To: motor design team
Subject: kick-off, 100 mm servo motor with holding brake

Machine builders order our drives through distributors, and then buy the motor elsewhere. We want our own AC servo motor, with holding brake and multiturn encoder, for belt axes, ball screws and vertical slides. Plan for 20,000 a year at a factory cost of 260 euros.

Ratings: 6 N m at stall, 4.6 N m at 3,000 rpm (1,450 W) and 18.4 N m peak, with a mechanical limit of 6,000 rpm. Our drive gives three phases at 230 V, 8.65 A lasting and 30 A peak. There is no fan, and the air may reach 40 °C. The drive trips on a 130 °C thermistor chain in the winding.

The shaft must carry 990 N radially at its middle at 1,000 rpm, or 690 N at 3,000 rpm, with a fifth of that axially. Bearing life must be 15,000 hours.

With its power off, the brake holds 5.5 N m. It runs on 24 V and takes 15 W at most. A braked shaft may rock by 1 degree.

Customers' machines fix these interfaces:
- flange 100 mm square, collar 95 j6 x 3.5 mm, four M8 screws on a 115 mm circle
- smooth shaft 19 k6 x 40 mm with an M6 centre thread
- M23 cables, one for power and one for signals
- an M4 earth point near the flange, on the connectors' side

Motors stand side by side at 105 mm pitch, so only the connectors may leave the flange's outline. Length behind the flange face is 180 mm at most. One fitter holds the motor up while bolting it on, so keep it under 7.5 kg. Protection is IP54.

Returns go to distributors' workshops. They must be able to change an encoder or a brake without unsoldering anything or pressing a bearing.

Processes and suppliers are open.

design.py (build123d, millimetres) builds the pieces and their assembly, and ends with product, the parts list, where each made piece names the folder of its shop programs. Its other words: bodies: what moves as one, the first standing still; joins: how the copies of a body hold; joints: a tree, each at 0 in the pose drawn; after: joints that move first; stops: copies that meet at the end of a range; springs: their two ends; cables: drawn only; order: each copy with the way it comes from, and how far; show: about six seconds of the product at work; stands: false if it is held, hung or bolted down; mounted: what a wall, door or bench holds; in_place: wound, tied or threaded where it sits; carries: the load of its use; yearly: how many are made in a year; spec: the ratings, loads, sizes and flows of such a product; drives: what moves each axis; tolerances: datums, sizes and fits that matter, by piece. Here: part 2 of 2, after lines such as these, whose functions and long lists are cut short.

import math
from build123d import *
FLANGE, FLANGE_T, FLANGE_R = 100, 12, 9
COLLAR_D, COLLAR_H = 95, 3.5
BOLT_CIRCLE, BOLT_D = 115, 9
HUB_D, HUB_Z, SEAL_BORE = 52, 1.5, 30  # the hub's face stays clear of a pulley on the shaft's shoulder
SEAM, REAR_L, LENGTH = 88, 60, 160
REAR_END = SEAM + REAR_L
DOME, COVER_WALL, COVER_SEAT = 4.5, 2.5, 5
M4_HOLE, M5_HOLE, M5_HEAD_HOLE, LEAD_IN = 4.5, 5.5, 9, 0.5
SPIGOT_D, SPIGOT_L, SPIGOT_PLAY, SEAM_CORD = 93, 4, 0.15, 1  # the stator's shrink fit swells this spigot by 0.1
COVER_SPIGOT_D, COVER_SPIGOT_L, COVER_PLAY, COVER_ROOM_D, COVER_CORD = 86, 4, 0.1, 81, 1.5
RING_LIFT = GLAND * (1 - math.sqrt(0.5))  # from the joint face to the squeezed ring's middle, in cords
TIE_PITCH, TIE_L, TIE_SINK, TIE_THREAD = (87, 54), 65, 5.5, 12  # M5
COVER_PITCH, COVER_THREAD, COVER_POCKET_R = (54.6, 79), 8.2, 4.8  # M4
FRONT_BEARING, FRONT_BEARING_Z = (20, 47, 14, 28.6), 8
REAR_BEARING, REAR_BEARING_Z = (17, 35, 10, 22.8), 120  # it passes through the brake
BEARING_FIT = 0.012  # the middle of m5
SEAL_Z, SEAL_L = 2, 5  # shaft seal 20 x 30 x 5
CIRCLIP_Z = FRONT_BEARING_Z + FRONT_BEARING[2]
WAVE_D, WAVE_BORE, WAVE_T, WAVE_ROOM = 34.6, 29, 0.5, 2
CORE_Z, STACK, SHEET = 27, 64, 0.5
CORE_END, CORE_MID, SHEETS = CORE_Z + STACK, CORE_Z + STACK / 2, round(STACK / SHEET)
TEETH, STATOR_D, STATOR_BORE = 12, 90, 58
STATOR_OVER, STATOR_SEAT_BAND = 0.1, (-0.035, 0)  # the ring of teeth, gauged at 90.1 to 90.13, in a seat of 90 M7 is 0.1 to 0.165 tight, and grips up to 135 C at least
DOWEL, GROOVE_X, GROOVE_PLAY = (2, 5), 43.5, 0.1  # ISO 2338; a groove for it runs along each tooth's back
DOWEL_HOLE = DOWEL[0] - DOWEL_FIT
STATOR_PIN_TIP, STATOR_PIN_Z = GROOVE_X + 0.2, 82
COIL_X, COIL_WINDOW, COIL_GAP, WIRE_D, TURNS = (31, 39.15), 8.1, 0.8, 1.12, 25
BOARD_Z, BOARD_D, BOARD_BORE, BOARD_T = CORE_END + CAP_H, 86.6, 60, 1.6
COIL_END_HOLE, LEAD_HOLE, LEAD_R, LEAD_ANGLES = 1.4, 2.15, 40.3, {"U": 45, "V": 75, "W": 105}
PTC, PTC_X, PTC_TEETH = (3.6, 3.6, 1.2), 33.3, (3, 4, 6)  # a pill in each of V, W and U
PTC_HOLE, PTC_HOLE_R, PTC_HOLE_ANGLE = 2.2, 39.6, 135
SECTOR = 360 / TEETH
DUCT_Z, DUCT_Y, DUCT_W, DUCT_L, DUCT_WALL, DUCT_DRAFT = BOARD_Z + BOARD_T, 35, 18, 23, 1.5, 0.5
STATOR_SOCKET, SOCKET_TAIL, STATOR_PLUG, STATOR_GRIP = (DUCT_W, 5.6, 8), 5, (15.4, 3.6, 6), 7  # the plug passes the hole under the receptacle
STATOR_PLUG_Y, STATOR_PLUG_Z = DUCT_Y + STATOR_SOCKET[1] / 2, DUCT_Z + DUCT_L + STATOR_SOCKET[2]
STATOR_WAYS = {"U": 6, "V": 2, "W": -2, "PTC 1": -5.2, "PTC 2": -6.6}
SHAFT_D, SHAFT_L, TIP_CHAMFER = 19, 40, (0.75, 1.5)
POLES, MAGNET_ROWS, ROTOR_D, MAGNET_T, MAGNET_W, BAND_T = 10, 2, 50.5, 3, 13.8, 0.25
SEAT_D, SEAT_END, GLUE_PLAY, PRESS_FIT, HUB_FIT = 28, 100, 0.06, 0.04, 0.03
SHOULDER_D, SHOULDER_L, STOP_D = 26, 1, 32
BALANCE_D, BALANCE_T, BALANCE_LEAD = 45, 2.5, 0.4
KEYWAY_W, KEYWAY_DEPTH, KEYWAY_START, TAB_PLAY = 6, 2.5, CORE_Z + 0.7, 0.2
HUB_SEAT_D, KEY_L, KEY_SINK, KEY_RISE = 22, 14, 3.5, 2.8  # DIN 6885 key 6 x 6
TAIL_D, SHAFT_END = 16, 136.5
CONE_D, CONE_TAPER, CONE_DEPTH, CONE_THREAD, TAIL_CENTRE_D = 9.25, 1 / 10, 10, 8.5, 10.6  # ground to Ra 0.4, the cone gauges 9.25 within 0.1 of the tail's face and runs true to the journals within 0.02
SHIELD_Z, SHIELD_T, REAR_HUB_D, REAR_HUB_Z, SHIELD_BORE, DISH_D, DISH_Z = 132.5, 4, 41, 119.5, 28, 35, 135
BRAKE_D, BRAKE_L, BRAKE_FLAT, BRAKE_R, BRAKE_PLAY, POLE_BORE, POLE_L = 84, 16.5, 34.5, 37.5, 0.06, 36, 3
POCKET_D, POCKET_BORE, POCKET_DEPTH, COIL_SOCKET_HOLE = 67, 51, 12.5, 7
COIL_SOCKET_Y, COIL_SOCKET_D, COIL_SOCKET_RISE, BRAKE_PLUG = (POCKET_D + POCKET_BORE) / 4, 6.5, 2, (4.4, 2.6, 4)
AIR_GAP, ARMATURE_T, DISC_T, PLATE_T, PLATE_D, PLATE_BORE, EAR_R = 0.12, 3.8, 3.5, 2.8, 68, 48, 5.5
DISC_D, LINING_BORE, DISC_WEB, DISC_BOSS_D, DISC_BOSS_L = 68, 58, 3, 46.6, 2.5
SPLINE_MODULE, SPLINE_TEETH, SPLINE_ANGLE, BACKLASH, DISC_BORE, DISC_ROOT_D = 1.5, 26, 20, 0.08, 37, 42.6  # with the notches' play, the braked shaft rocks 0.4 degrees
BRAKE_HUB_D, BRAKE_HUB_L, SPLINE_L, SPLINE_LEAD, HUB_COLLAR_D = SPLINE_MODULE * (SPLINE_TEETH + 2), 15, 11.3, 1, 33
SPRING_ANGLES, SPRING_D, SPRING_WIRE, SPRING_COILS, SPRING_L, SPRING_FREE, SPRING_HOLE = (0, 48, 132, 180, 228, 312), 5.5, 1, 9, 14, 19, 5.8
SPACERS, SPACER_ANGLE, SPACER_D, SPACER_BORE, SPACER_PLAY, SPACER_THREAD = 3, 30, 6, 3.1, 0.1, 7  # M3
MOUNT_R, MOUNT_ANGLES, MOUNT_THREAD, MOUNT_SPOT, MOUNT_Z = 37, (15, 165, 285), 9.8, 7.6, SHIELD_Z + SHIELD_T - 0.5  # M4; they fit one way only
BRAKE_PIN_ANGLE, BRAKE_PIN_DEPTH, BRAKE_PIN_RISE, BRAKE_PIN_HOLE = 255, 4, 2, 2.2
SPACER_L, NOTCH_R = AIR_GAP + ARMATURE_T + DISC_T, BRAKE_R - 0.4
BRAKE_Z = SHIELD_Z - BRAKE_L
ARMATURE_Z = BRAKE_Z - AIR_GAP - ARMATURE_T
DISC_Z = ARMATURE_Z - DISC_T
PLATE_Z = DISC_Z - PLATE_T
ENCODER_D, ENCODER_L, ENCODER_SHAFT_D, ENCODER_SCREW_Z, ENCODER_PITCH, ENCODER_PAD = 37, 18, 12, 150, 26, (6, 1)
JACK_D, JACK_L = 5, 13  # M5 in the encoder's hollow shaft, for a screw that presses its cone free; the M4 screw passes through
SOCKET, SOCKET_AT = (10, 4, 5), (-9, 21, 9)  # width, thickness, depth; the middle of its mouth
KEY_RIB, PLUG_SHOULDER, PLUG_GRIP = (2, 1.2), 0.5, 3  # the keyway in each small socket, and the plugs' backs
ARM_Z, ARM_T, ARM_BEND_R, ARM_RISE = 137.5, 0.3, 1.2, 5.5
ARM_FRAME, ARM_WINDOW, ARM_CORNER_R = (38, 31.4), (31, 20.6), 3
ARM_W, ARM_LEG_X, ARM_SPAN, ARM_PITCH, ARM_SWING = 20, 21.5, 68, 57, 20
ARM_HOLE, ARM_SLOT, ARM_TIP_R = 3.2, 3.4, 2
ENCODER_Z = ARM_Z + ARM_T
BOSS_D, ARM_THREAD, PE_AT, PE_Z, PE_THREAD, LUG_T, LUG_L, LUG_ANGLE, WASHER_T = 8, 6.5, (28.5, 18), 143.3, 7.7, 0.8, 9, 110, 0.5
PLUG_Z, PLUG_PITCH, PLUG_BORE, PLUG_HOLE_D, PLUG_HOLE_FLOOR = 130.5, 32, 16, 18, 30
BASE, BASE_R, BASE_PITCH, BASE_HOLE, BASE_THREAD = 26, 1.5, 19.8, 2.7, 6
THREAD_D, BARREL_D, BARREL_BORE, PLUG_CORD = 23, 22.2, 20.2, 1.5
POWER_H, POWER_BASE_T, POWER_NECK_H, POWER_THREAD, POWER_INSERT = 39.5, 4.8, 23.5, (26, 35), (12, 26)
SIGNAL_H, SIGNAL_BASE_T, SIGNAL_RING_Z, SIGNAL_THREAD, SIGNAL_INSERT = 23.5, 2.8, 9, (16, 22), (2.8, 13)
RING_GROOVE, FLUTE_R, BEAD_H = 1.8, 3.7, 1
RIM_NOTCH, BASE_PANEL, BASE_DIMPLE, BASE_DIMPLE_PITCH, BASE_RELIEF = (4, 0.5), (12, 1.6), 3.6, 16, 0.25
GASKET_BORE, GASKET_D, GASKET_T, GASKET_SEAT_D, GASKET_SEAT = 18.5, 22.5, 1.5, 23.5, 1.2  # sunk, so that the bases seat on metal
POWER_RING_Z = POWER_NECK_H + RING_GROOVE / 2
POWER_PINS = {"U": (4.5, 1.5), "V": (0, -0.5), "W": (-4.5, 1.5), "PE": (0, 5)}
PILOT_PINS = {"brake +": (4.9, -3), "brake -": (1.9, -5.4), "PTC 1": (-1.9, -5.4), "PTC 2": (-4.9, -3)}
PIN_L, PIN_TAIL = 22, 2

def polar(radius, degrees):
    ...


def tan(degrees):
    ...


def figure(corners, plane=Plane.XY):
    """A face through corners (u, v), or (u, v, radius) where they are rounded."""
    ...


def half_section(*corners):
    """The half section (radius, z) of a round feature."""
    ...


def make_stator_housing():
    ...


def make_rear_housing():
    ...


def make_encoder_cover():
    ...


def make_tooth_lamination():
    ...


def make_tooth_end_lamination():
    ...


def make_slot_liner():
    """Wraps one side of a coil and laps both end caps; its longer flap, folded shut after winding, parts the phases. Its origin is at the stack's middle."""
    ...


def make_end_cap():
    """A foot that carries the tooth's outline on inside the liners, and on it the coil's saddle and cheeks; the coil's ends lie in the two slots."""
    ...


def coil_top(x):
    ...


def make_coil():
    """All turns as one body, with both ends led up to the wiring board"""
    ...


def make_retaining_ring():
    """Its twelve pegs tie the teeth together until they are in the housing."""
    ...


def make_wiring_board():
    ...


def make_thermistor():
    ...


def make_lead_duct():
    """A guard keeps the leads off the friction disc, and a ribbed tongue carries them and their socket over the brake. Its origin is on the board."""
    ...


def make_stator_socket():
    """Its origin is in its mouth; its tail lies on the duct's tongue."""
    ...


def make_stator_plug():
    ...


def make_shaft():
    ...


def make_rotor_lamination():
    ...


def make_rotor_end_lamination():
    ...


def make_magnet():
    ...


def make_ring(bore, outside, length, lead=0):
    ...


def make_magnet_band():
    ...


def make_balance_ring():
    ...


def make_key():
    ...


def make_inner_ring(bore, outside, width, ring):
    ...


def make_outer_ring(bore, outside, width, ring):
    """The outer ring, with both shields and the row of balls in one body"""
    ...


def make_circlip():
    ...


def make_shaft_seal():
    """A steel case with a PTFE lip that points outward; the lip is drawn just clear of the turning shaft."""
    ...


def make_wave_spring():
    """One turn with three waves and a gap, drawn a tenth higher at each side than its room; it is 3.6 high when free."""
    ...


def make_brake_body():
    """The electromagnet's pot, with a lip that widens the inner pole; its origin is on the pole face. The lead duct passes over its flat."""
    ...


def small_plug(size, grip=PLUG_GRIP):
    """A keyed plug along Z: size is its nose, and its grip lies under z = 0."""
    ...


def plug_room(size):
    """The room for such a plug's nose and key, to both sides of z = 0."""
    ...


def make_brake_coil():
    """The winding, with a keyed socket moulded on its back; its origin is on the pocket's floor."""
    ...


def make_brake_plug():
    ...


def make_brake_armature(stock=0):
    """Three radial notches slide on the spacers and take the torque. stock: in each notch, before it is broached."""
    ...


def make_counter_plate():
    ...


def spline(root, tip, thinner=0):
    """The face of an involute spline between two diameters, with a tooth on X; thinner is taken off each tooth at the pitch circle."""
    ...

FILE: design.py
def make_friction_disc(stock=0):
    """Both linings, their web and a splined boss in one pressing; it slides on the hub. stock: on each lining and in the plain bore, before facing and broaching."""
    step, lining, rim, boss, bore = (DISC_T - DISC_WEB) / 2, LINING_BORE / 2, DISC_D / 2, DISC_BOSS_D / 2, DISC_BORE / 2 - 0.2
    front = [(lining - step, step), (lining + stock, -stock), (rim - 0.1, -stock)]
    with BuildPart() as disc:
        revolve(half_section((bore, -DISC_BOSS_L), (boss - 0.2, -DISC_BOSS_L), (boss, step, 0.5), *front, (rim, DISC_T / 2),
                             *[(r, DISC_T - z) for r, z in front[::-1]], (bore - 0.08, DISC_T - step), (bore - 0.12, DISC_T / 2)), Axis.Z)
        if not stock:
            extrude(spline(DISC_BORE, DISC_ROOT_D), DISC_T, both=True, mode=Mode.SUBTRACT)
    return disc.part


def brake_hub_outline():
    """The turned blank's outside (radius, z); the teeth's rear ends are chamfered, to find the disc."""
    tip, collar = BRAKE_HUB_D / 2, HUB_COLLAR_D / 2
    return [(tip - LEAD_IN, 0), (tip, LEAD_IN), (tip, SPLINE_L - SPLINE_LEAD), (tip - 2 * SPLINE_LEAD, SPLINE_L), (collar, SPLINE_L), (collar, BRAKE_HUB_L - LEAD_IN), (collar - LEAD_IN, BRAKE_HUB_L)]


def make_brake_hub():
    bore = (HUB_SEAT_D - HUB_FIT) / 2
    with BuildPart() as hub:
        revolve(half_section(*brake_hub_outline(), (bore + LEAD_IN, BRAKE_HUB_L), (bore, BRAKE_HUB_L - LEAD_IN), (bore, LEAD_IN), (bore + LEAD_IN, 0)), Axis.Z)
        extrude(spline(BRAKE_HUB_D - 4.5 * SPLINE_MODULE, BRAKE_HUB_D + 0.4, BACKLASH), BRAKE_HUB_L, mode=Mode.INTERSECT)
        Box(HUB_SEAT_D / 2 + KEY_RISE, KEYWAY_W, 2 * BRAKE_HUB_L, align=(Align.MIN, Align.CENTER, Align.CENTER), mode=Mode.SUBTRACT)
    return hub.part


def make_brake_spring():
    return make_ring(SPRING_D - 2 * SPRING_WIRE, SPRING_D, SPRING_L)


def make_brake_spacer():
    return make_ring(SPACER_BORE, SPACER_D, SPACER_L)


# ---------------------------------------------------------------- encoder

def make_encoder_body():
    """The fixed part, with two pads for the torque arm and a keyed socket on its side."""
    bore, step, face = ENCODER_SHAFT_D / 2 + 0.2, ENCODER_SCREW_Z - ENCODER_Z + 0.2, ENCODER_PAD[1]
    with BuildPart() as body:
        revolve(half_section((bore, face), (ENCODER_D / 2, face), (ENCODER_D / 2, ENCODER_L, 1), (bore + 3, ENCODER_L),
                             (bore - 2, ENCODER_L - 1.5), (bore - 2, step), (bore, step)), Axis.Z)
        with Locations(Plane(SOCKET_AT, x_dir=(1, 0, 0), z_dir=(0, -1, 0))):
            Box(SOCKET[0] + 2, SOCKET[1] + 2, 2 * SOCKET[2] + 2, align=(Align.CENTER, Align.CENTER, Align.MIN))
            add(plug_room(SOCKET), mode=Mode.SUBTRACT)
        with GridLocations(0, ENCODER_PITCH, 1, 2):
            Cylinder(ENCODER_PAD[0] / 2, face, align=(Align.CENTER, Align.CENTER, Align.MIN))
            Hole(3 / 2, 7)
    return body.part


def make_encoder_shaft():
    """The turning part; its origin is where its cone enters the motor's shaft."""
    grip, top = CONE_DEPTH - 1, ENCODER_SCREW_Z - SHAFT_END
    with BuildPart() as shaft:
        revolve(half_section((2.15, -grip), (CONE_D / 2 - grip * CONE_TAPER / 2, -grip), (CONE_D / 2 + CONE_TAPER / 2, 1), (ENCODER_SHAFT_D / 2, 1),
                             (ENCODER_SHAFT_D / 2, top), (JACK_D / 2, top), (JACK_D / 2, top - JACK_L), (2.15, top - JACK_L)), Axis.Z)
    return shaft.part


def make_encoder_plug():
    return small_plug(SOCKET)


def arm_frame():
    """The torque arm's flat middle, out to the wings' first bends: two slim beams cross under the encoder's pads."""
    with BuildSketch() as frame:
        RectangleRounded(*ARM_FRAME, ARM_CORNER_R)
        Rectangle(2 * (ARM_LEG_X - ARM_BEND_R), ARM_W)
        fillet([v for v in frame.vertices() if abs(abs(v.X) - ARM_FRAME[0] / 2) < 0.01 and abs(abs(v.Y) - ARM_W / 2) < 0.01], 0.8)
        RectangleRounded(*ARM_WINDOW, ARM_CORNER_R, mode=Mode.SUBTRACT)
        with GridLocations(0, ENCODER_PITCH, 1, 2):
            Circle(ARM_HOLE / 2, mode=Mode.SUBTRACT)
    return frame.sketch


def make_torque_arm():
    """Stiff against turning, soft along the shaft: 17 N a mm, so the 0.5 that the encoder's place may stray loads its bearings with 9 N. The arc slots set the encoder's angle."""
    inside, outside, leg, tip = ARM_BEND_R, ARM_BEND_R + ARM_T, ARM_LEG_X, ARM_SPAN / 2
    under = [(leg - inside - 0.2, 0), (leg + ARM_T, 0, outside), (leg + ARM_T, ARM_RISE, inside), (tip, ARM_RISE)]
    over = [(tip, ARM_RISE + ARM_T), (leg, ARM_RISE + ARM_T, outside), (leg, ARM_T, inside), (leg - inside - 0.2, ARM_T)]
    with BuildPart() as arm:
        extrude(figure(under + over, Plane.XZ), ARM_W / 2, both=True)
        fillet([e for e in arm.edges().filter_by(Axis.Z) if e.center().X > tip - 0.01], ARM_TIP_R)
        with BuildSketch():
            SlotArc(Edge.make_circle(ARM_PITCH / 2, start_angle=-ARM_SWING / 2, end_angle=ARM_SWING / 2), ARM_SLOT)
        extrude(amount=2 * ARM_RISE, mode=Mode.SUBTRACT)
        mirror(about=Plane.YZ)
        extrude(arm_frame(), ARM_T)
    return arm.part


# ---------------------------------------------------------------- connectors

def barrel(ring_z, thread, top, *foot):
    """The half section of a receptacle's barrel from its O-ring's groove up, closed by the corners of its foot."""
    crest, plain, bore = THREAD_D / 2, BARREL_D / 2, BARREL_BORE / 2
    low, high = ring_z - RING_GROOVE / 2, ring_z + RING_GROOVE / 2
    return half_section(*foot, (plain - 0.6, low), (plain - 0.6, high), (plain, high), (plain, thread[0] - 0.4), (crest, thread[0]), (crest, thread[1] - 0.4),
                        (plain, thread[1]), (plain, top), (bore, top))


def shell_base(thickness):
    with BuildPart() as base:
        with BuildSketch():
            RectangleRounded(BASE, BASE, BASE_R)
        extrude(amount=thickness)
        chamfer(base.edges().filter_by(Plane.XY), 0.3)
        Hole(PLUG_BORE / 2)
        with GridLocations(BASE_PITCH, BASE_PITCH, 2, 2):
            Hole(BASE_HOLE / 2)
    return base.part


def rim_notches(top):
    with BuildPart() as notches:
        with Locations((0, 0, top)), PolarLocations(BARREL_D / 2, 4, 45):
            Box(BARREL_D - BARREL_BORE + 1, RIM_NOTCH[0], 2 * RIM_NOTCH[1])
    return notches.part


def make_power_shell():
    """A waisted neck, fluted for the screws, carries the threaded barrel."""
    bore, half = PLUG_BORE / 2, BASE / 2
    with BuildPart() as shell:
        with BuildSketch(Plane.XZ):
            with BuildLine():
                ThreePointArc((half + 2, POWER_BASE_T), (half - 0.2, POWER_NECK_H * 0.7), (half + 0.3, POWER_NECK_H - 1))
                Polyline((half + 0.3, POWER_NECK_H - 1), (half - 0.7, POWER_NECK_H), (BARREL_BORE / 2, POWER_NECK_H), (BARREL_BORE / 2, POWER_INSERT[0]),
                         (bore, POWER_INSERT[0]), (bore, POWER_BASE_T), (half + 2, POWER_BASE_T))
            make_face()
        revolve(axis=Axis.Z)
        Box(BASE - 0.6, BASE - 0.6, 2 * POWER_H, mode=Mode.INTERSECT)
        with GridLocations(BASE_PITCH + 0.8, BASE_PITCH + 0.8, 2, 2):
            Cylinder(FLUTE_R, 2 * POWER_NECK_H, mode=Mode.SUBTRACT)
        add(shell_base(POWER_BASE_T))
        revolve(barrel(POWER_RING_Z, POWER_THREAD, POWER_H, (BARREL_BORE / 2, POWER_NECK_H)), Axis.Z)
        add(rim_notches(POWER_H), mode=Mode.SUBTRACT)
        with BuildSketch(Plane.XZ.offset(half)):
            with Locations((0, POWER_BASE_T - 1.5)), GridLocations(BASE_DIMPLE_PITCH, 0, 2, 1):
                Circle(BASE_DIMPLE / 2)
            Rectangle(BASE, 2 * (POWER_BASE_T - 1.5), mode=Mode.INTERSECT)
        extrude(amount=-BASE_RELIEF, mode=Mode.SUBTRACT)
    return shell.part


def make_signal_shell():
    """A short neck, fluted for the screws; a bead keeps the O-ring on it."""
    neck, groove_top = BARREL_D / 2, SIGNAL_RING_Z + RING_GROOVE / 2
    with BuildPart() as shell:
        revolve(barrel(SIGNAL_RING_Z, SIGNAL_THREAD, SIGNAL_H, (BARREL_BORE / 2, SIGNAL_BASE_T),
                       (neck, SIGNAL_BASE_T), (neck, SIGNAL_RING_Z - RING_GROOVE / 2)), Axis.Z)
        revolve(half_section((neck, groove_top), (THREAD_D / 2, groove_top), (THREAD_D / 2, groove_top + BEAD_H / 2), (neck, groove_top + BEAD_H)), Axis.Z)
        with GridLocations(BASE_PITCH + 0.8, BASE_PITCH + 0.8, 2, 2):
            Cylinder(FLUTE_R, 2 * SIGNAL_RING_Z, mode=Mode.SUBTRACT)
        add(shell_base(SIGNAL_BASE_T))
        add(rim_notches(SIGNAL_H), mode=Mode.SUBTRACT)
        with Locations((0, -BASE / 2, SIGNAL_BASE_T / 2)):
            Box(BASE_PANEL[0], 2 * BASE_RELIEF, BASE_PANEL[1], mode=Mode.SUBTRACT)
    return shell.part


def signal_pins():
    """Nine contacts on a ring, and three in the middle."""
    return [polar(5.8, 10 + 40 * k) for k in range(9)] + [polar(2.2, 90 + 120 * k) for k in range(3)]


def make_insert(span, skirt, holes):
    """The contact carrier, with a thin skirt and a key inside the barrel."""
    top = span[1] - span[0]
    with BuildPart() as insert:
        revolve(half_section((0, 0), (BARREL_BORE / 2, 0), (BARREL_BORE / 2, top + skirt), (BARREL_BORE / 2 - 0.6, top + skirt), (BARREL_BORE / 2 - 0.6, top), (0, top)), Axis.Z)
        with Locations((0, BARREL_BORE / 2 - 1, top)):
            Box(2, 1.4, skirt, align=(Align.CENTER, Align.CENTER, Align.MIN))
        for d, places in holes.items():
            with Locations(*places):
                Hole(d / 2)
    return insert.part


def make_power_insert():
    return make_insert(POWER_INSERT, POWER_H - POWER_INSERT[1] - 0.5, {3.2: POWER_PINS.values(), 2: PILOT_PINS.values()})


def make_signal_insert():
    return make_insert(SIGNAL_INSERT, SIGNAL_H - SIGNAL_INSERT[1] - 0.5, {2: signal_pins()})


def make_contact(pin, crimp):
    with BuildPart() as contact:
        revolve(half_section((0, 0), (crimp / 2, 0), (crimp / 2, PIN_L / 2), (pin / 2, PIN_L / 2 + 1), (pin / 2, PIN_L - 0.6), (pin / 4, PIN_L), (0, PIN_L)), Axis.Z)
    return contact.part


def make_gasket():
    return make_ring(GASKET_BORE, GASKET_D, GASKET_T)


def make_earth_terminal():
    with BuildPart() as lug:
        with BuildSketch():
            Circle(4)
            Rectangle(8, 3, align=(Align.MIN, Align.CENTER))
            Circle(4.3 / 2, mode=Mode.SUBTRACT)
        extrude(amount=LUG_T)
        with BuildSketch(Plane.YZ.offset(LUG_L)):
            with Locations((0, 1.9)):
                Circle(1.8)
        extrude(amount=-4)
    return lug.part


# ---------------------------------------------------------------- standard parts

def make_o_ring(bore, cord):
    with BuildPart() as ring:
        Torus((bore + cord) / 2, cord / 2)
    return ring.part


def make_dowel(d, length):
    with BuildPart() as dowel:
        Cylinder(d / 2, length, align=(Align.CENTER, Align.CENTER, Align.MIN))
        chamfer(dowel.edges().filter_by(GeomType.CIRCLE), d / 10)
    return dowel.part


def make_screw(d, length, head, key):
    """head: the half section of the head, from the shank's top round to the axis; key: the socket's width."""
    top = head[-1][1]
    with BuildPart() as screw:
        revolve(half_section((0, -length), (0.39 * d, -length), (d / 2, 0.12 * d - length), *head), Axis.Z)
        with BuildSketch(Plane.XY.offset(top)):
            RegularPolygon(key / 2, 6, major_radius=False)
        extrude(amount=-0.45 * d, mode=Mode.SUBTRACT)
    return screw.part


def make_cap_screw(d, length, head, key):
    return make_screw(d, length, [(d / 2, 0), (head / 2, 0), (head / 2, 0.9 * d), (head / 2 - 0.08 * d, d), (0, d)], key)


def make_round_screw(d, length, head, high, key):
    return make_screw(d, length, [(d / 2, 0), (head / 2, 0), (head / 2, high * 0.4), (head * 0.42, high * 0.8), (head * 0.3, high), (0, high)], key)


def make_sunk_screw(d, length, head, key):
    return make_screw(d, length, [(d / 2, (d - head) / 2), (head / 2, 0), (0, 0)], key)


# ---------------------------------------------------------------- assembly

MOTOR = Location(Plane((0, 0, FLANGE / 2), x_dir=(-1, 0, 0), z_dir=(0, 1, 0)))
FLIP = Rotation(180, 0, 0)


def at(z, angle=0, x=0, y=0):
    """A place in the motor: z behind the flange face, turned by angle, then x and y off the axis."""
    return MOTOR * Location((0, 0, z), (0, 0, angle)) * Location((x, y, 0))


def on_deck(side, height=0, x=0, z=0):
    """A place on a connector: side 1 is the power connector, -1 the signal connector."""
    return Location((-side * PLUG_PITCH / 2 + x, PLUG_Z + z, FLANGE + height))


def corners(pitch):
    return [(x * pitch[0] / 2, y * pitch[1] / 2) for x in (1, -1) for y in (1, -1)]


def ring_of(count, start=0):
    return [start + 360 * k / count for k in range(count)]


if __name__ == "__main__":
    tooth_sheet, rotor_sheet, liner, cap, coil = make_tooth_lamination(), make_rotor_lamination(), make_slot_liner(), make_end_cap(), make_coil()
    retaining_ring, magnet, balance_ring, spring, spacer = make_retaining_ring(), make_magnet(), make_balance_ring(), make_brake_spring(), make_brake_spacer()
    power_pin, small_pin, gasket, plug_ring = make_contact(2, 3.2), make_contact(1, 2), make_gasket(), make_o_ring(21, PLUG_CORD)
    tie_screw, brake_screw, plate_screw = make_cap_screw(5, TIE_L, 8.5, 4), make_cap_screw(4, 12, 7, 3), make_sunk_screw(3, 16, 6.72, 2)
    cover_screw, arm_screw = make_round_screw(4, 12, 7.6, 2.2, 2.5), make_round_screw(3, 6, 5.7, 1.65, 2)
    power_screw, signal_screw = make_round_screw(2.5, 10, 5, 2.1, 2), make_round_screw(2.5, 8, 5, 2.1, 2)
    tooth_end_sheet, dowel, thermistor = make_tooth_end_lamination(), make_dowel(*DOWEL), make_thermistor()
    assembly = Compound(children=[
        at(0) * make_stator_housing(),  # Stator housing-1
        at(SEAM) * make_rear_housing(),  # Rear housing-1
        at(REAR_END) * make_encoder_cover(),  # Encoder cover-1
        at(SEAM + SEAM_CORD * RING_LIFT) * make_o_ring(SPIGOT_D, SEAM_CORD),  # Housing O-ring-1
        at(REAR_END - COVER_CORD * RING_LIFT) * make_o_ring(COVER_SPIGOT_D, COVER_CORD),  # Cover O-ring-1
        *[at(REAR_END - TIE_SINK, 0, x, y) * tie_screw for x, y in corners(TIE_PITCH)],  # Housing screw
        *[at(REAR_END + COVER_SEAT, 0, x, y) * cover_screw for x, y in corners(COVER_PITCH)],  # Cover screw
        *[at(CORE_Z + k * SHEET, a) * tooth_sheet for a in ring_of(TEETH) for k in range(SHEETS - 1)],  # Tooth lamination
        *[at(CORE_END - SHEET, a) * tooth_end_sheet for a in ring_of(TEETH)],  # Tooth end lamination
        *[at(CORE_MID, a) * turn * liner for a in ring_of(TEETH) for turn in (Location(), FLIP)],  # Slot liner
        *[place * cap for a in ring_of(TEETH) for place in (at(CORE_END, a), at(CORE_Z, a) * FLIP)],  # End cap
        *[at(CORE_MID, a) * coil for a in ring_of(TEETH)],  # Stator coil
        *[place * retaining_ring for place in (at(CORE_END), at(CORE_Z) * FLIP)],  # Retaining ring
        at(STATOR_PIN_Z, y=-STATOR_PIN_TIP) * Rotation(90, 0, 0) * dowel,  # Stator pin-1
        at(BOARD_Z) * make_wiring_board(),  # Wiring board-1
        *[at(coil_top(PTC_X), k * SECTOR, PTC_X) * Rotation(0, -SECTOR / 2, 0) * thermistor for k in PTC_TEETH],  # Thermistor
        at(DUCT_Z) * make_lead_duct(),  # Lead duct-1
        at(STATOR_PLUG_Z, y=STATOR_PLUG_Y) * make_stator_socket(),  # Stator socket-1
        at(STATOR_PLUG_Z, y=STATOR_PLUG_Y) * FLIP * make_stator_plug(),  # Stator plug-1
        at(0) * make_shaft(),  # Shaft-1
        *[at(CORE_Z + k * SHEET) * rotor_sheet for k in range(SHEETS - 1)],  # Rotor lamination
        at(CORE_END - SHEET) * make_rotor_end_lamination(),  # Rotor end lamination-1
        *[at(CORE_Z + (row + 0.5) * STACK / MAGNET_ROWS, a) * magnet for row in range(MAGNET_ROWS) for a in ring_of(POLES)],  # Rotor magnet
        at(CORE_Z) * make_magnet_band(),  # Magnet band-1
        *[at(z) * balance_ring for z in (CORE_Z - BALANCE_T, CORE_END)],  # Balance ring
        at(FRONT_BEARING_Z) * make_inner_ring(*FRONT_BEARING),  # Front bearing inner ring-1
        at(FRONT_BEARING_Z) * make_outer_ring(*FRONT_BEARING),  # Front bearing outer ring-1
        at(CIRCLIP_Z) * make_circlip(),  # Circlip-1
        at(SEAL_Z) * make_shaft_seal(),  # Shaft seal-1
        at(REAR_BEARING_Z) * make_inner_ring(*REAR_BEARING),  # Rear bearing inner ring-1
        at(REAR_BEARING_Z) * make_outer_ring(*REAR_BEARING),  # Rear bearing outer ring-1
        at(REAR_BEARING_Z + REAR_BEARING[2]) * make_wave_spring(),  # Wave spring-1
        at(SEAT_END + BRAKE_HUB_L / 2, y=HUB_SEAT_D / 2 - KEY_SINK) * make_key(),  # Hub key-1
        at(SEAT_END, 90) * make_brake_hub(),  # Brake hub-1
        at(BRAKE_Z) * make_brake_body(),  # Brake body-1
        at(SHIELD_Z + BRAKE_PIN_RISE, BRAKE_PIN_ANGLE, MOUNT_R) * FLIP * dowel,  # Brake pin-1
        at(BRAKE_Z + POCKET_DEPTH) * make_brake_coil(),  # Brake coil-1
        at(SHIELD_Z + COIL_SOCKET_RISE, y=COIL_SOCKET_Y) * FLIP * make_brake_plug(),  # Brake plug-1
        at(ARMATURE_Z) * make_brake_armature(),  # Brake armature-1
        at(DISC_Z, 90) * make_friction_disc(),  # Friction disc-1
        at(PLATE_Z) * make_counter_plate(),  # Counter plate-1
        *[at(BRAKE_Z - AIR_GAP, a, BRAKE_R) * spring for a in SPRING_ANGLES],  # Brake spring
        *[at(DISC_Z, a, BRAKE_R) * spacer for a in ring_of(SPACERS, SPACER_ANGLE)],  # Brake spacer
        *[at(PLATE_Z, a, BRAKE_R) * FLIP * plate_screw for a in ring_of(SPACERS, SPACER_ANGLE)],  # Plate screw, thread lock
        *[at(MOUNT_Z, a, MOUNT_R) * brake_screw for a in MOUNT_ANGLES],  # Brake screw, thread lock
        at(ENCODER_Z) * make_encoder_body(),  # Encoder body-1
        at(SHAFT_END) * make_encoder_shaft(),  # Encoder shaft-1
        at(ENCODER_SCREW_Z) * make_cap_screw(4, 30, 7, 3),  # Encoder screw, thread lock-1
        at(ENCODER_Z + SOCKET_AT[2], 0, *SOCKET_AT[:2]) * Rotation(90, 0, 0) * make_encoder_plug(),  # Encoder plug-1
        at(ARM_Z) * make_torque_arm(),  # Torque arm-1
        *[at(ARM_Z, a, ENCODER_PITCH / 2) * FLIP * arm_screw for a in (90, 270)],  # Arm screw, thread lock
        *[at(ARM_Z + ARM_RISE + ARM_T, a, ARM_PITCH / 2) * arm_screw for a in (0, 180)],  # Arm screw, thread lock
        at(PE_Z, 0, *PE_AT) * Rotation(0, 0, LUG_ANGLE) * make_earth_terminal(),  # Earth terminal-1
        at(PE_Z + LUG_T, 0, *PE_AT) * make_ring(4.3, 9, WASHER_T),  # Earth washer-1
        at(PE_Z + LUG_T + WASHER_T, 0, *PE_AT) * make_round_screw(4, 8, 7.6, 2.2, 2.5),  # Earth screw-1
        *[on_deck(side, -(GASKET_SEAT + GASKET_T) / 2) * gasket for side in (1, -1)],  # Connector gasket
        on_deck(1) * make_power_shell(),  # Power connector shell-1
        on_deck(1, POWER_INSERT[0]) * make_power_insert(),  # Power connector insert-1
        *[on_deck(1, POWER_INSERT[0] - PIN_TAIL, x, z) * power_pin for x, z in POWER_PINS.values()],  # Power contact
        *[on_deck(1, POWER_INSERT[0] - PIN_TAIL, x, z) * small_pin for x, z in PILOT_PINS.values()],  # Pilot contact
        on_deck(-1) * make_signal_shell(),  # Signal connector shell-1
        on_deck(-1, SIGNAL_INSERT[0]) * make_signal_insert(),  # Signal connector insert-1
        *[on_deck(-1, SIGNAL_INSERT[0] - PIN_TAIL, x, z) * small_pin for x, z in signal_pins()],  # Signal contact
        *[place * plug_ring for place in (on_deck(1, POWER_RING_Z), on_deck(-1, SIGNAL_RING_Z))],  # Connector O-ring
        *[on_deck(1, POWER_BASE_T, x, z) * power_screw for x, z in corners((BASE_PITCH, BASE_PITCH))],  # Power connector screw, thread lock
        *[on_deck(-1, SIGNAL_BASE_T, x, z) * signal_screw for x, z in corners((BASE_PITCH, BASE_PITCH))],  # Signal connector screw, thread lock
    ])


def names(piece, first, last=None):
    return [f"{piece}-{k}" for k in range(first, (last or first) + 1)]


def world(x, y, z):
    return [-x, z, FLANGE / 2 + y]


def wire(d, colour, *way):
    """A lead along straight lines between points in the motor's frame; each corner is bent at a little over three diameters."""
    points = [Vector(world(*point)) for point in way]
    runs = [(b - a).normalized() for a, b in zip(points, points[1:])]
    through = [(points[0], runs[0])]
    for corner, before, after in zip(points[1:], runs, runs[1:]):
        leg = 3.1 * d * tan(before.get_angle(after) / 2)
        through += [(corner - before * leg, before), (corner + after * leg, after)]
    through.append((points[-1], runs[-1]))
    return {"d": d, "finish": f"{colour} plastic", "through": [["frame", list(point), list(run)] for point, run in through]}


def round_axis(radius, degrees, z):
    return *polar(radius, degrees), z


def into_contact(pin, side=1, straight=52):
    """The last, upright part of a lead, through the deck into its contact."""
    x, z = side * PLUG_PITCH / 2 - pin[0], PLUG_Z + pin[1]
    return (x, straight, z), (x, FLANGE / 2 + (POWER_INSERT if side > 0 else SIGNAL_INSERT)[0] - PIN_TAIL, z)


def into_socket(way, straight):
    """The last part of a stator lead, along the duct's tongue."""
    return (STATOR_WAYS[way], STATOR_PLUG_Y, straight), (STATOR_WAYS[way], STATOR_PLUG_Y, DUCT_Z + DUCT_L - SOCKET_TAIL)


def from_plug(way, turn):
    """The first part of a lead from the stator's plug, back into the encoder's room."""
    return (STATOR_WAYS[way], STATOR_PLUG_Y, STATOR_PLUG_Z + STATOR_GRIP), (STATOR_WAYS[way], STATOR_PLUG_Y, turn)


def from_board(phase, turn):
    return round_axis(LEAD_R, LEAD_ANGLES[phase], DUCT_Z), round_axis(LEAD_R, LEAD_ANGLES[phase], turn)


def phase_loop(phase, colour, turn, low):
    """From the plug to the receptacle, with a loop that lets the plug be drawn."""
    x = into_contact(POWER_PINS[phase])[0][0]
    return wire(2.2, colour, *from_plug(phase, turn), (x, low, turn), (x, low, SHIELD_Z + 1.4), (x, 36, SHIELD_Z + 1.4), *into_contact(POWER_PINS[phase]))


def at_pill(k, side, out, off=0):
    """Where a lead leaves thermistor k: side is the way round the axis, out the way from it, and off how far from the pill."""
    x, y = PTC_X + out, side * (PTC[1] / 2 + off)
    return round_axis(math.hypot(x, y), PTC_TEETH[k] * SECTOR + math.degrees(math.atan2(y, x)), coil_top(x) + PTC[2] / 2)


def thermistor_lead(way, out, *over_coils):
    """Over the coils' ends, up through the board's hole, and behind the guard to the socket."""
    hole, level = PTC_HOLE_R + 0.45 * out, DUCT_Z + 5.5 - out / 2
    return wire(0.7, "white", *over_coils, round_axis(hole, PTC_HOLE_ANGLE, BOARD_Z - 3.4 - out * 0.4), round_axis(hole, PTC_HOLE_ANGLE, level),
                round_axis(39, 112, level + 2), *into_socket(way, level + 5))


def thermistor_loop(way, turn, gap):
    """From the plug, inside the phases' loops, and between them to the receptacle."""
    pin = PILOT_PINS[way]
    return wire(0.7, "white", *from_plug(way, turn), (STATOR_WAYS[way] + 2, 33, turn), (gap, 35.2, turn), (gap, 35.2, PLUG_Z + pin[1]), *into_contact(pin))


def brake_lead(way, x, colour, turn, gap):
    pin = PILOT_PINS[way]
    return wire(1, colour, (x, COIL_SOCKET_Y, SHIELD_Z + COIL_SOCKET_RISE + PLUG_GRIP), (x, COIL_SOCKET_Y, turn), (gap, 35.4, turn), (gap, 35.4, PLUG_Z + pin[1]), *into_contact(pin))


def signal_lead(k, pin, colour):
    x, y, z = SOCKET_AT[0] + 2.2 * (k // 2 - 1.5), SOCKET_AT[1] + PLUG_GRIP, ENCODER_Z + SOCKET_AT[2] + 2 * (k % 2 - 0.5)
    return wire(0.9, colour, (x, y, z), (x, y + 3 + k % 2, z), (-PLUG_PITCH / 2 - 0.7 * pin[0], 37.5, 137 + 0.3 * pin[1]), *into_contact(pin, -1, 48))


def tooth_sheets(k):
    return [*names("Tooth lamination", k * (SHEETS - 1) + 1, (k + 1) * (SHEETS - 1)), f"Tooth end lamination-{k + 1}"]


def stacked(sheets):
    """The die presses each sheet on the one before, and drops the pack as one part."""
    return [{"put": sheets[:1]}, *[put([sheet], REAR, 2) for sheet in sheets[1:]]]


def tooth_steps(k):
    """One tooth's pack is capped, lined and wound."""
    def aside(way):
        x, y = polar(1, k * SECTOR + 90 * way)
        return [-x, 0, y]

    return {"group": f"tooth {k + 1}", "steps": [
        *stacked(tooth_sheets(k)), put(names("End cap", 2 * k + 1), REAR, 6), put(names("End cap", 2 * k + 2), FRONT, 6),
        put(names("Slot liner", 2 * k + 1), aside(1), 12), put(names("Slot liner", 2 * k + 2), aside(-1), 12), {"put": names("Stator coil", k + 1), "in_place": "wound"}]}


def interlocked(sheets):
    """The die clinches each sheet's tabs into the next."""
    return [[a, b, "crimp"] for a, b in zip(sheets, sheets[1:])]


def tooth_joins(k):
    """The stator is dipped in resin and baked; the resin, which isn't drawn, holds liners, caps, rings and coil."""
    sheets, coil = tooth_sheets(k), f"Stator coil-{k + 1}"
    middle = sheets[SHEETS // 2]
    pairs = [(f"Slot liner-{2 * k + 1}", middle), (f"Slot liner-{2 * k + 2}", middle), (f"End cap-{2 * k + 1}", sheets[-1]),
             (f"End cap-{2 * k + 2}", sheets[0]), (coil, f"End cap-{2 * k + 1}"), (coil, f"End cap-{2 * k + 2}"),
             ("Retaining ring-1", sheets[-1]), ("Retaining ring-2", sheets[0]), (sheets[0], "Stator housing-1")]
    return [*interlocked(sheets), *[[a, b, "glue"] for a, b in pairs], [coil, "Wiring board-1", "solder"]]


def put(copies, way, travel):
    return {"put": copies, "from": way, "travel": travel}


def made(folder, material, finish, **more):
    return {"folder": folder, "material": material, "finish": finish, **more}


def bought(name, material, finish, grams, **more):
    return {"bought": name, "material": material, "finish": finish, "grams": grams, **more}


def closely(datum, *features):
    """A piece's close sizes, from a point on the face where it seats."""
    return {"general": "ISO 2768-mK", "datums": [datum], "features": list(features)}


def barrel_thread(span):
    """M23 x 1, for the coupling nut of the cable's plug."""
    return [{"male": True, "d": THREAD_D, "pitch": 1, "from": [0, 0, span[0]], "to": [0, 0, span[1]]}]


REAR, FRONT, ABOVE, BELOW = [0, 1, 0], [0, -1, 0], [0, 0, 1], [0, 0, -1]
ROTOR_SHEETS, MAGNETS = [*names("Rotor lamination", 1, SHEETS - 1), "Rotor end lamination-1"], names("Rotor magnet", 1, POLES * MAGNET_ROWS)

FRONT_JOURNAL, REAR_JOURNAL = ([(bearing[0] + BEARING_FIT) / 2, 0, z + bearing[2] / 2] for bearing, z in ((FRONT_BEARING, FRONT_BEARING_Z), (REAR_BEARING, REAR_BEARING_Z)))
POWER_PLUG = "M23 straight flange receptacle, power, 8 contacts, 630 V 30 A"
SIGNAL_PLUG = "M23 straight flange receptacle, signal, 12 contacts"
LUG_END = Vector(*PE_AT, PE_Z + 1.9) + Vector(polar(LUG_L, LUG_ANGLE))
ENCODER = "multiturn sin/cos encoder 37 mm, Hiperface, 4096 turns, cone shaft with M5 jacking thread, 7 to 12 V"

product = {
    "name": "AC servo motor, 100 mm flange, 6 N m, with holding brake and multiturn encoder",
    "yearly": 20000,
    "pieces": {
        "Stator housing": made("stator_housing", "aluminium A356", "black paint"),
        "Rear housing": made("rear_housing", "aluminium A356", "black paint"),
        "Encoder cover": made("encoder_cover", "aluminium A380", "black paint"),
        "Tooth lamination": made("tooth_lamination", "electrical steel M400-50A", "steel"),
        "Tooth end lamination": made("tooth_end_lamination", "electrical steel M400-50A", "steel"),
        "Slot liner": made("slot_liner", "PET", "white plastic"),  # polyester film faced with aramid paper, class F
        "End cap": made("end_cap", "PA6-GF30 V0", "#e6dcc0 plastic"),
        "Retaining ring": made("retaining_ring", "PA6-GF30 V0", "#e6dcc0 plastic"),
        "Wiring board": made("wiring_board", "FR4", "green plastic"),
        "Lead duct": made("lead_duct", "PA6-GF30 V0", "#e6dcc0 plastic"),
        "Shaft": made("shaft", "steel C45", "steel"),  # induction-hardened to 55 HRC under the seal's lip, before grinding
        "Rotor lamination": made("rotor_lamination", "electrical steel M400-50A", "steel"),
        "Rotor end lamination": made("rotor_end_lamination", "electrical steel M400-50A", "steel"),
        "Balance ring": made("balance_ring", "brass C360", "brass"),
        "Brake body": made("brake_body", "mild steel S235", "zinc steel"),
        "Brake armature": made("brake_armature", "mild steel S235", "blackened steel"),
        "Counter plate": made("counter_plate", "mild steel S235", "blackened steel"),
        "Friction disc": made("friction_disc", "bakelite", "#5a4632 plastic"),  # a phenolic friction compound with a static friction of 0.35 or more
        "Brake hub": made("brake_hub", "steel C45", "blackened steel"),
        "Brake spring": made("brake_spring", "spring steel", "steel"),
        "Brake spacer": made("brake_spacer", "free-cutting steel 11SMnPb30", "blackened steel"),
        "Torque arm": made("torque_arm", "stainless spring steel 301", "stainless steel", flexible=True),
        "Stator coil": bought(f"enamelled copper winding wire {WIRE_D} mm, grade 2, class H, {TURNS} turns", "copper", "copper", 38),
        "Stator pin": {"bought": "ISO2338 2x5"},
        "Brake pin": {"bought": "ISO2338 2x5"},
        "Stator socket": bought("keyed crimp socket, 3 ways 400 V 14 A and 2 signal ways", "PA6-GF30 V0", "white plastic", 1.2),
        "Stator plug": bought("keyed crimp plug, 3 ways 400 V 14 A and 2 signal ways", "PA6-GF30 V0", "white plastic", 1.5),
        "Brake plug": bought("keyed crimp plug, 2 ways, 2 mm pitch", "PA6-GF30 V0", "white plastic", 0.2),
        "Thermistor": bought("PTC thermistor 130 C, one of a triplet to DIN 44082", "ceramic", "blue plastic", 0.05),
        "Rotor magnet": bought("NdFeB arc magnet N38SH, 13.8 x 3 x 31.8", "NdFeB", "nickel", 10),
        "Magnet band": bought("glass fibre banding tape 0.25 mm with epoxy resin", "glass fibre", "#d9d29a plastic", 5),
        "Front bearing inner ring": {"bought": "BEARING 6204"},
        "Front bearing outer ring": {"bought": "BEARING 6204"},
        "Rear bearing inner ring": {"bought": "BEARING 6003"},
        "Rear bearing outer ring": {"bought": "BEARING 6003"},
        "Circlip": bought("circlip DIN 472 47 x 1.75", "spring steel", "blackened steel", 7, flexible=True),
        "Shaft seal": bought("shaft seal 20 x 30 x 5, steel case, filled PTFE lip for running dry at 6,000 rpm", "stainless steel", "stainless steel", 6),
        "Wave spring": bought("wave spring washer for a 35 mm bearing, 90 N at 2 mm, 3.6 mm free", "spring steel", "steel", 1.1, flexible=True),
        "Hub key": bought("parallel key DIN 6885 A 6 x 6 x 14", "steel C45", "steel", 3.6),
        "Brake coil": bought("potted brake coil 24 V 12 W with its socket, for 5.5 N m", "copper", "#8a4b22 plastic", 88),  # wound to order; wire and resin are one body
        "Encoder body": bought(ENCODER, "aluminium", "aluminium", 40, threads=[
            {"male": False, "d": 3, "pitch": 0.5, "from": [0, y, 0], "to": [0, y, 7]} for y in (ENCODER_PITCH / 2, -ENCODER_PITCH / 2)]),
        "Encoder shaft": bought(ENCODER, "stainless steel", "stainless steel", 13),  # its M5 thread holds nothing in the finished motor: the M4 screw passes through it
        "Encoder plug": bought("keyed crimp plug, 8 ways, 2 mm pitch", "PA6-GF30 V0", "white plastic", 0.5),
        "Earth terminal": bought("ring terminal DIN 46234 M4, 1.5 mm2", "copper", "tin", 0.7),
        "Power connector shell": bought(POWER_PLUG, "zinc", "nickel", 50, threads=barrel_thread(POWER_THREAD)),
        "Power connector insert": bought(POWER_PLUG, "PA6-GF30 V0", "light grey plastic", 6),
        "Power contact": bought(POWER_PLUG, "brass", "gold", 1),
        "Pilot contact": bought(POWER_PLUG, "brass", "gold", 0.4),
        "Signal connector shell": bought(SIGNAL_PLUG, "zinc", "nickel", 19, threads=barrel_thread(SIGNAL_THREAD)),
        "Signal connector insert": bought(SIGNAL_PLUG, "PBT", "#8a5a1e plastic", 4),
        "Signal contact": bought(SIGNAL_PLUG, "brass", "gold", 0.4),
        "Connector gasket": bought("flat sealing ring 18.5 x 22.5 x 1.5, FKM", "rubber FKM", "black rubber", 0.4),
        "Connector O-ring": {"bought": "ORING 21x1.5", "material": "rubber FKM"},
        "Housing O-ring": {"bought": "ORING 93x1", "material": "rubber FKM"},
        "Cover O-ring": {"bought": "ORING 86x1.5", "material": "rubber FKM"},
        "Housing screw": {"bought": "ISO4762 M5x65"},
        "Cover screw": {"bought": "ISO7380 M4x12"},
        "Brake screw, thread lock": {"bought": "ISO4762 M4x12"},
        "Plate screw, thread lock": {"bought": "ISO10642 M3x16"},
        "Encoder screw, thread lock": {"bought": "ISO4762 M4x30"},
        "Arm screw, thread lock": {"bought": "ISO7380 M3x6"},
        "Earth screw": {"bought": "ISO7380 M4x8"},
        "Earth washer": {"bought": "DIN137 M4"},
        "Power connector screw, thread lock": {"bought": "ISO7045 M2.5x10"},
        "Signal connector screw, thread lock": {"bought": "ISO7045 M2.5x8"},
    },
    "bodies": {
        "frame": ["Stator housing-1"],
        # the friction disc turns with the rotor, but also floats along its hub by half the air gap
        "rotor": ["Shaft-1", *ROTOR_SHEETS, *MAGNETS, "Magnet band-1", *names("Balance ring", 1, 2), "Front bearing inner ring-1", "Rear bearing inner ring-1",
                  "Hub key-1", "Brake hub-1", "Friction disc-1", "Encoder shaft-1", "Encoder screw, thread lock-1"],
        "armature": ["Brake armature-1"],
    },
    "joins": [
        *[join for k in range(TEETH) for join in tooth_joins(k)],
        *interlocked(ROTOR_SHEETS),
        [ROTOR_SHEETS[SHEETS // 2], "Shaft-1", "glue"],
        *[[magnet, ROTOR_SHEETS[SHEETS // 4 + k // POLES * SHEETS // 2], "glue"] for k, magnet in enumerate(MAGNETS)],
        *[[magnet, "Magnet band-1", "glue"] for magnet in MAGNETS],
        *[[copy, "Shaft-1", "press"] for copy in ("Balance ring-1", "Balance ring-2", "Brake hub-1", "Front bearing inner ring-1", "Rear bearing inner ring-1")],
        ["Balance ring-1", ROTOR_SHEETS[0], "glue"],
        ["Balance ring-2", ROTOR_SHEETS[-1], "glue"],
        ["Stator pin-1", "Stator housing-1", "press"],
        ["Brake pin-1", "Brake body-1", "press"],
        *[[f"Thermistor-{k + 1}", f"Stator coil-{tooth + 1}", "glue"] for k, tooth in enumerate(PTC_TEETH)],
        ["Lead duct-1", "Wiring board-1", "glue"],
        ["Stator socket-1", "Lead duct-1", "glue"],
        ["Brake coil-1", "Brake body-1", "glue"],
        ["Circlip-1", "Stator housing-1", "snap"],
        ["Shaft seal-1", "Stator housing-1", "press"],
        # the plugs are pushed in by hand and held by their friction locks
        ["Encoder plug-1", "Encoder body-1", "press"],
        ["Stator plug-1", "Stator socket-1", "press"],
        ["Brake plug-1", "Brake coil-1", "press"],
    ],
    "joints": [
        {"name": "shaft", "type": "hinge", "on": "frame", "moves": "rotor", "at": world(0, 0, FRONT_BEARING_Z), "axis": FRONT, "after": {"brake": AIR_GAP}},
        {"name": "brake", "type": "slide", "on": "frame", "moves": "armature", "at": world(0, 0, ARMATURE_Z), "axis": REAR, "range": [0, AIR_GAP]},
    ],
    "stops": [
        {"joint": "brake", "at": 0, "between": ["Brake armature-1", "Friction disc-1"]},
        {"joint": "brake", "at": AIR_GAP, "between": ["Brake armature-1", "Brake body-1"]},
    ],
    "springs": [{"copy": f"Brake spring-{k + 1}", "from": ["frame", world(*polar(BRAKE_R, a), BRAKE_Z - AIR_GAP + SPRING_L)],
                 "to": ["armature", world(*polar(BRAKE_R, a), BRAKE_Z - AIR_GAP)]} for k, a in enumerate(SPRING_ANGLES)],
    "drives": [{"joint": "shaft", "by": ["Stator coil-1", "Rotor magnet-1"], "rated": 6, "peak": 18.4, "speed": 27000, "brake": True}],
    # Rails, all from the servo drive in its cabinet, whose stop circuit removes the torque and the brake's supply:
    # - three phases, 230 V, 8.65 A lasting and 30 A peak: contacts U, V, W, leads of 1.5 mm2 through the stator's plug to the wiring board, which joins the coils in star
    # - protective earth: its contact, a lead of 1.5 mm2 to the terminal in the rear housing
    # - brake, 24 V 0.5 A, from the drive's brake output: two pilot contacts, leads of 0.25 mm2 to the plug on the brake coil
    # - three thermistors in series, to the drive's temperature input: two pilot contacts, leads through the stator's plug
    # - encoder, 7 to 12 V 60 mA, with sine, cosine and data pairs: eight signal contacts, leads of 0.14 mm2 to the encoder's plug; their twist is left out
    "cables": [
        wire(2.2, "black", *from_board("U", DUCT_Z + 6.7), (16, 37.6, DUCT_Z + 7), *into_socket("U", DUCT_Z + 9)),
        wire(2.2, "brown", *from_board("V", DUCT_Z + 3), *into_socket("V", DUCT_Z + 14)),
        wire(2.2, "grey", *from_board("W", DUCT_Z + 3), *into_socket("W", DUCT_Z + 12)),
        phase_loop("U", "black", 148, 25),
        phase_loop("V", "brown", 150.5, 25.5),
        phase_loop("W", "grey", 153, 26),
        wire(2.2, "green-yellow", LUG_END, LUG_END + Vector(polar(5.4, LUG_ANGLE)), (PLUG_PITCH / 2 - 0.3, 32.2, 136.4), *into_contact(POWER_PINS["PE"])),
        brake_lead("brake +", 1, "red", 140.8, 13.2),
        brake_lead("brake -", -1, "blue", 142, 14.3),
        thermistor_lead("PTC 1", 1, at_pill(0, 1, 1), at_pill(0, 1, 1, 2), round_axis(36.4, 112, 100.5), round_axis(36.4, 128, 100.5), round_axis(35.5, 134.6, 97.4)),
        wire(0.7, "white", at_pill(0, 1, -1), at_pill(0, 1, -1, 2), at_pill(1, -1, -1, 2), at_pill(1, -1, -1)),
        wire(0.7, "white", at_pill(1, 1, -1), at_pill(1, 1, -1, 2), round_axis(33, 150, 99.6), at_pill(2, -1, -1, 2), at_pill(2, -1, -1)),
        thermistor_lead("PTC 2", -1, at_pill(2, -1, 1), at_pill(2, -1, 1, 2), round_axis(35, 142, 100.2), round_axis(35, 135.9, 98.2)),
        thermistor_loop("PTC 1", 143.2, 18.2),
        thermistor_loop("PTC 2", 144.2, 19),
        *[signal_lead(k, signal_pins()[pin], colour) for k, (pin, colour) in enumerate(
            {8: "red", 0: "blue", 7: "white", 1: "brown", 6: "pink", 2: "black", 5: "grey", 3: "violet"}.items())],
    ],
    # The stator comes with its leads laid to its socket, and each receptacle with its leads and plugs, which pass the deck's holes; the leads have no steps here
    "order": [
        *[tooth_steps(k) for k in range(TEETH)],
        {"group": "stator", "steps": [
            {"put": ["@tooth 1"]}, *[put([f"@tooth {k + 1}"], REAR, 90) for k in range(1, TEETH)],
            put(["Retaining ring-1"], REAR, 15), put(["Retaining ring-2"], FRONT, 15), put(names("Thermistor", 1, len(PTC_TEETH)), REAR, 10),
            put(["Wiring board-1"], REAR, 10), put(["Lead duct-1"], REAR, 10), put(["Stator socket-1"], REAR, 10)]},
        {"group": "rotor pack", "steps": stacked(ROTOR_SHEETS)},
        {"group": "rotor", "steps": [
            {"put": ["Shaft-1"]}, put(["Balance ring-1"], REAR, 115), put(["@rotor pack"], REAR, 112), put(["Balance ring-2"], REAR, 50),
            put(MAGNETS[:POLES], REAR, 115), put(MAGNETS[POLES:], REAR, 80), {"put": ["Magnet band-1"], "in_place": "wound"},
            put(["Hub key-1"], ABOVE, 25), put(["Brake hub-1"], REAR, 40), put(["Rear bearing inner ring-1", "Rear bearing outer ring-1"], REAR, 25)]},
        # a splined mandrel centres the disc while the plate's screws are tightened
        {"group": "brake", "steps": [
            {"put": ["Brake body-1"]}, put(["Brake pin-1"], REAR, 8), put(["Brake coil-1"], FRONT, 22), put(names("Brake spring", 1, len(SPRING_ANGLES)), FRONT, 17),
            put(names("Brake spacer", 1, SPACERS), FRONT, 10), put(["Brake armature-1"], FRONT, 12), put(["Friction disc-1"], FRONT, 8), put(["Counter plate-1"], FRONT, 8),
            put(names("Plate screw, thread lock", 1, SPACERS), FRONT, 20)]},
        # the brake is bolted in, plugged in and tested on the bench
        {"group": "rear shield", "steps": [
            {"put": ["Rear housing-1"]}, put(names("Connector gasket", 1, 2), ABOVE, 5),
            put(["Power connector shell-1", "Power connector insert-1", *names("Power contact", 1, 4), *names("Pilot contact", 1, 4)], ABOVE, 10),
            put(["Signal connector shell-1", "Signal connector insert-1", *names("Signal contact", 1, 12)], ABOVE, 10),
            put([*names("Power connector screw, thread lock", 1, 4), *names("Signal connector screw, thread lock", 1, 4)], ABOVE, 50),
            put(names("Connector O-ring", 1, 2), ABOVE, 20), put(["Earth terminal-1"], REAR, 12), put(["Earth washer-1"], REAR, 12), put(["Earth screw-1"], REAR, 16),
            put(["Wave spring-1"], FRONT, 50), put(["@brake"], FRONT, 50), put(names("Brake screw, thread lock", 1, len(MOUNT_ANGLES)), REAR, 30), put(["Brake plug-1"], REAR, 20)]},
        {"group": "encoder", "steps": [{"put": ["Encoder body-1", "Encoder shaft-1"]}, put(["Torque arm-1"], FRONT, 20), put(names("Arm screw, thread lock", 1, 2), FRONT, 12)]},
        {"put": ["Stator housing-1"]},
        put(["Stator pin-1"], BELOW, 10),
        put(["@stator"], REAR, 90),  # along the pin, into the housing at 180 C
        put(["Front bearing inner ring-1", "Front bearing outer ring-1"], REAR, 130),  # through the stator, once the housing is cold
        put(["Circlip-1"], REAR, 115),
        put(["@rotor"], REAR, 150),  # a sleeve backs the front bearing's inner ring; centres keep the magnets off the teeth until the rear shield is on
        put(["Housing O-ring-1"], REAR, 50),
        put(["@rear shield"], REAR, 55),  # with 24 V on the brake, so that the disc finds the hub's teeth; it comes off the same way for service
        put(names("Housing screw", 1, 4), REAR, 75),
        put(["Shaft seal-1"], FRONT, 50),  # over a tapered sleeve, until it lies just inside the hub's face
        put(["Stator plug-1"], REAR, 20),
        put(["@encoder"], REAR, 25),
        put(["Encoder screw, thread lock-1"], REAR, 40),
        put(names("Arm screw, thread lock", 3, 4), REAR, 20),
        {"put": ["Encoder plug-1"], "path": [[0, 0, 6], [0, 15, 0]]},
        put(["Cover O-ring-1"], REAR, 12),
        put(["Encoder cover-1"], REAR, 15),
        put(names("Cover screw", 1, 4), REAR, 20),
    ],
    "show": [
        {"move": {"brake": AIR_GAP}, "seconds": 0.4},
        {"move": {"shaft": 90}, "seconds": 0.7},
        {"move": {"shaft": 180}, "seconds": 0.7},
        {"move": {"shaft": 1260}, "seconds": 2.2, "steady": True},
        {"move": {"shaft": 720}, "seconds": 1.6},
        {"move": {"brake": 0}, "seconds": 0.4},
    ],
    "carries": [{"on": ["Shaft-1"], "newtons": 990}],
    "stands": False,
    "mounted": ["Stator housing-1"],
    "tolerances": {
        "Stator housing": {"general": "ISO 2768-mK", "datums": [[*polar(BOLT_CIRCLE / 2 - 5, 30), 0], [COLLAR_D / 2, 0, -COLLAR_H / 2]], "features": [
            {"at": [COLLAR_D / 2, 0, -COLLAR_H / 2], "size": [-0.009, 0.013]},  # j6
            {"at": [0, 0, CIRCLIP_Z - 5], "d": FRONT_BEARING[1], "size": "H7", "position": 0.03, "ra": 0.8},
            {"at": [0, 0, SEAL_Z + SEAL_L / 2], "d": SEAL_BORE, "size": "H8"},
            {"at": [0, 0, CORE_MID], "d": STATOR_D, "size": list(STATOR_SEAT_BAND), "position": 0.05},
            {"at": [(SPIGOT_D - SPIGOT_PLAY) / 2, 0, SEAM + SPIGOT_L / 2], "size": "js7", "position": 0.03},
            {"at": [0, 1 - STATOR_D / 2 - 3, STATOR_PIN_Z], "d": DOWEL_HOLE, "size": "H7"},
            {"at": [FRONT_BEARING[1] / 2 - 1.5, 0, FRONT_BEARING_Z], "place": 0.05},
            {"at": [SPIGOT_D / 2 + 1.5, 0, SEAM], "place": 0.05}]},
        "Rear housing": {"general": "ISO 2768-mK", "datums": [[*polar(BOLT_CIRCLE / 2 - 5, 58), 0], [SPIGOT_D / 2, 0, SPIGOT_L - 1]], "features": [
            {"at": [SPIGOT_D / 2, 0, SPIGOT_L - 1], "size": "H7"},
            {"at": [0, 0, REAR_BEARING_Z - SEAM + 5], "d": REAR_BEARING[1], "size": "H7", "position": 0.03, "ra": 0.8},
            {"at": [(WAVE_D + WAVE_BORE) / 4, 0, REAR_BEARING_Z + REAR_BEARING[2] + WAVE_ROOM - SEAM], "place": 0.1},  # with the shaft's rear shoulder, it sets the bearings' preload
            {"at": [(REAR_HUB_D - BRAKE_PLAY) / 2, 0, REAR_BEARING_Z - SEAM + 5], "size": "h8", "position": 0.05},
            {"at": [COVER_SPIGOT_D / 2, 0, REAR_L - COVER_SPIGOT_L + 1], "size": "H8"},
            {"at": [ARM_PITCH / 2, 3, ARM_Z + ARM_RISE - SEAM], "place": 0.08}]},
        "Encoder cover": closely([FLANGE / 2 - 3, 0, 0], {"at": [(COVER_SPIGOT_D - COVER_PLAY) / 2, 0, -COVER_SPIGOT_L / 2], "size": "h8"}),
        # each fit is drawn at the middle of its band, so k6 and m5 read js6 and js5 here
        "Shaft": {"general": "ISO 2768-mK", "datums": [FRONT_JOURNAL, REAR_JOURNAL], "features": [
            {"at": [SHAFT_D / 2, 0, -SHAFT_L / 2], "size": "js6", "position": 0.02, "ra": 0.8},
            {"at": FRONT_JOURNAL, "size": "js5", "ra": 0.4},
            {"at": [SEAT_D / 2, 0, CORE_MID], "size": "js5", "position": 0.02},
            {"at": [HUB_SEAT_D / 2, 0, SEAT_END + 5], "size": "js5"},
            {"at": REAR_JOURNAL, "size": "js5", "ra": 0.4},
            {"at": [SHOULDER_D / 2 - 1, 0, CIRCLIP_Z], "place": 0.05},
            {"at": [HUB_SEAT_D / 2 - 1.5, 0, REAR_BEARING_Z], "place": 0.1},
            {"at": [TAIL_D / 2 - 1.5, 0, SHAFT_END], "place": 0.05}]},
        "Balance ring": closely([SEAT_D / 2 + 4, 0, 0], {"at": [0, 0, BALANCE_T / 2], "d": SEAT_D - PRESS_FIT, "size": "js6"}),
        "Brake hub": closely([0, HUB_SEAT_D / 2 + 3, 0], {"at": [0, 0, BRAKE_HUB_L / 2], "d": HUB_SEAT_D - HUB_FIT, "size": "js6"}),
        "Brake body": closely([0, -BRAKE_R, BRAKE_L], {"at": [0, 0, BRAKE_L / 2], "d": REAR_HUB_D, "size": "H8"},
                              {"at": [*polar(MOUNT_R, BRAKE_PIN_ANGLE), BRAKE_L - 1], "d": DOWEL_HOLE, "size": "H7"},
                              {"at": [POLE_BORE / 2 + 3, 0, 0], "place": 0.05}, {"at": [BRAKE_R, 0, SPRING_L - AIR_GAP], "place": 0.05}),
        # these three set the brake's air gap
        "Brake spacer": closely([SPACER_D / 2 - 0.7, 0, 0], {"at": [SPACER_D / 2 - 0.7, 0, SPACER_L], "place": 0.01}),
        "Brake armature": closely([DISC_D / 2, 0, 0], {"at": [DISC_D / 2, 0, ARMATURE_T], "place": 0.01},
                                  {"at": [*polar(NOTCH_R, SPACER_ANGLE), ARMATURE_T / 2], "d": SPACER_D + SPACER_PLAY, "size": "js9"}),
        "Friction disc": closely([DISC_D / 2 - 3, 0, 0], {"at": [DISC_D / 2 - 3, 0, DISC_T], "place": 0.02}),
    },
    "spec": {
        "size": [FLANGE, LENGTH + SHAFT_L, FLANGE + POWER_H],
        "grams": 6400,
        "volts": 230, "watts": 1450, "ip": 54, "rpm": 6000,
        "mates": [["Stator housing-1", "PCD 115"], ["Shaft-1", "M6"], ["Stator housing-1", "M4"], ["Power connector shell-1", "M23x1"], ["Signal connector shell-1", "M23x1"]],
        "loads": [{"on": "Shaft-1", "newtons": 990, "way": [0, 0, -1], "at": world(0, 0, -SHAFT_L / 2)},
                  {"on": "Shaft-1", "newtons": 200, "way": REAR, "at": world(0, 0, -SHAFT_L)}, {"joint": "shaft", "newton_metres": 18.4}],
    },
}
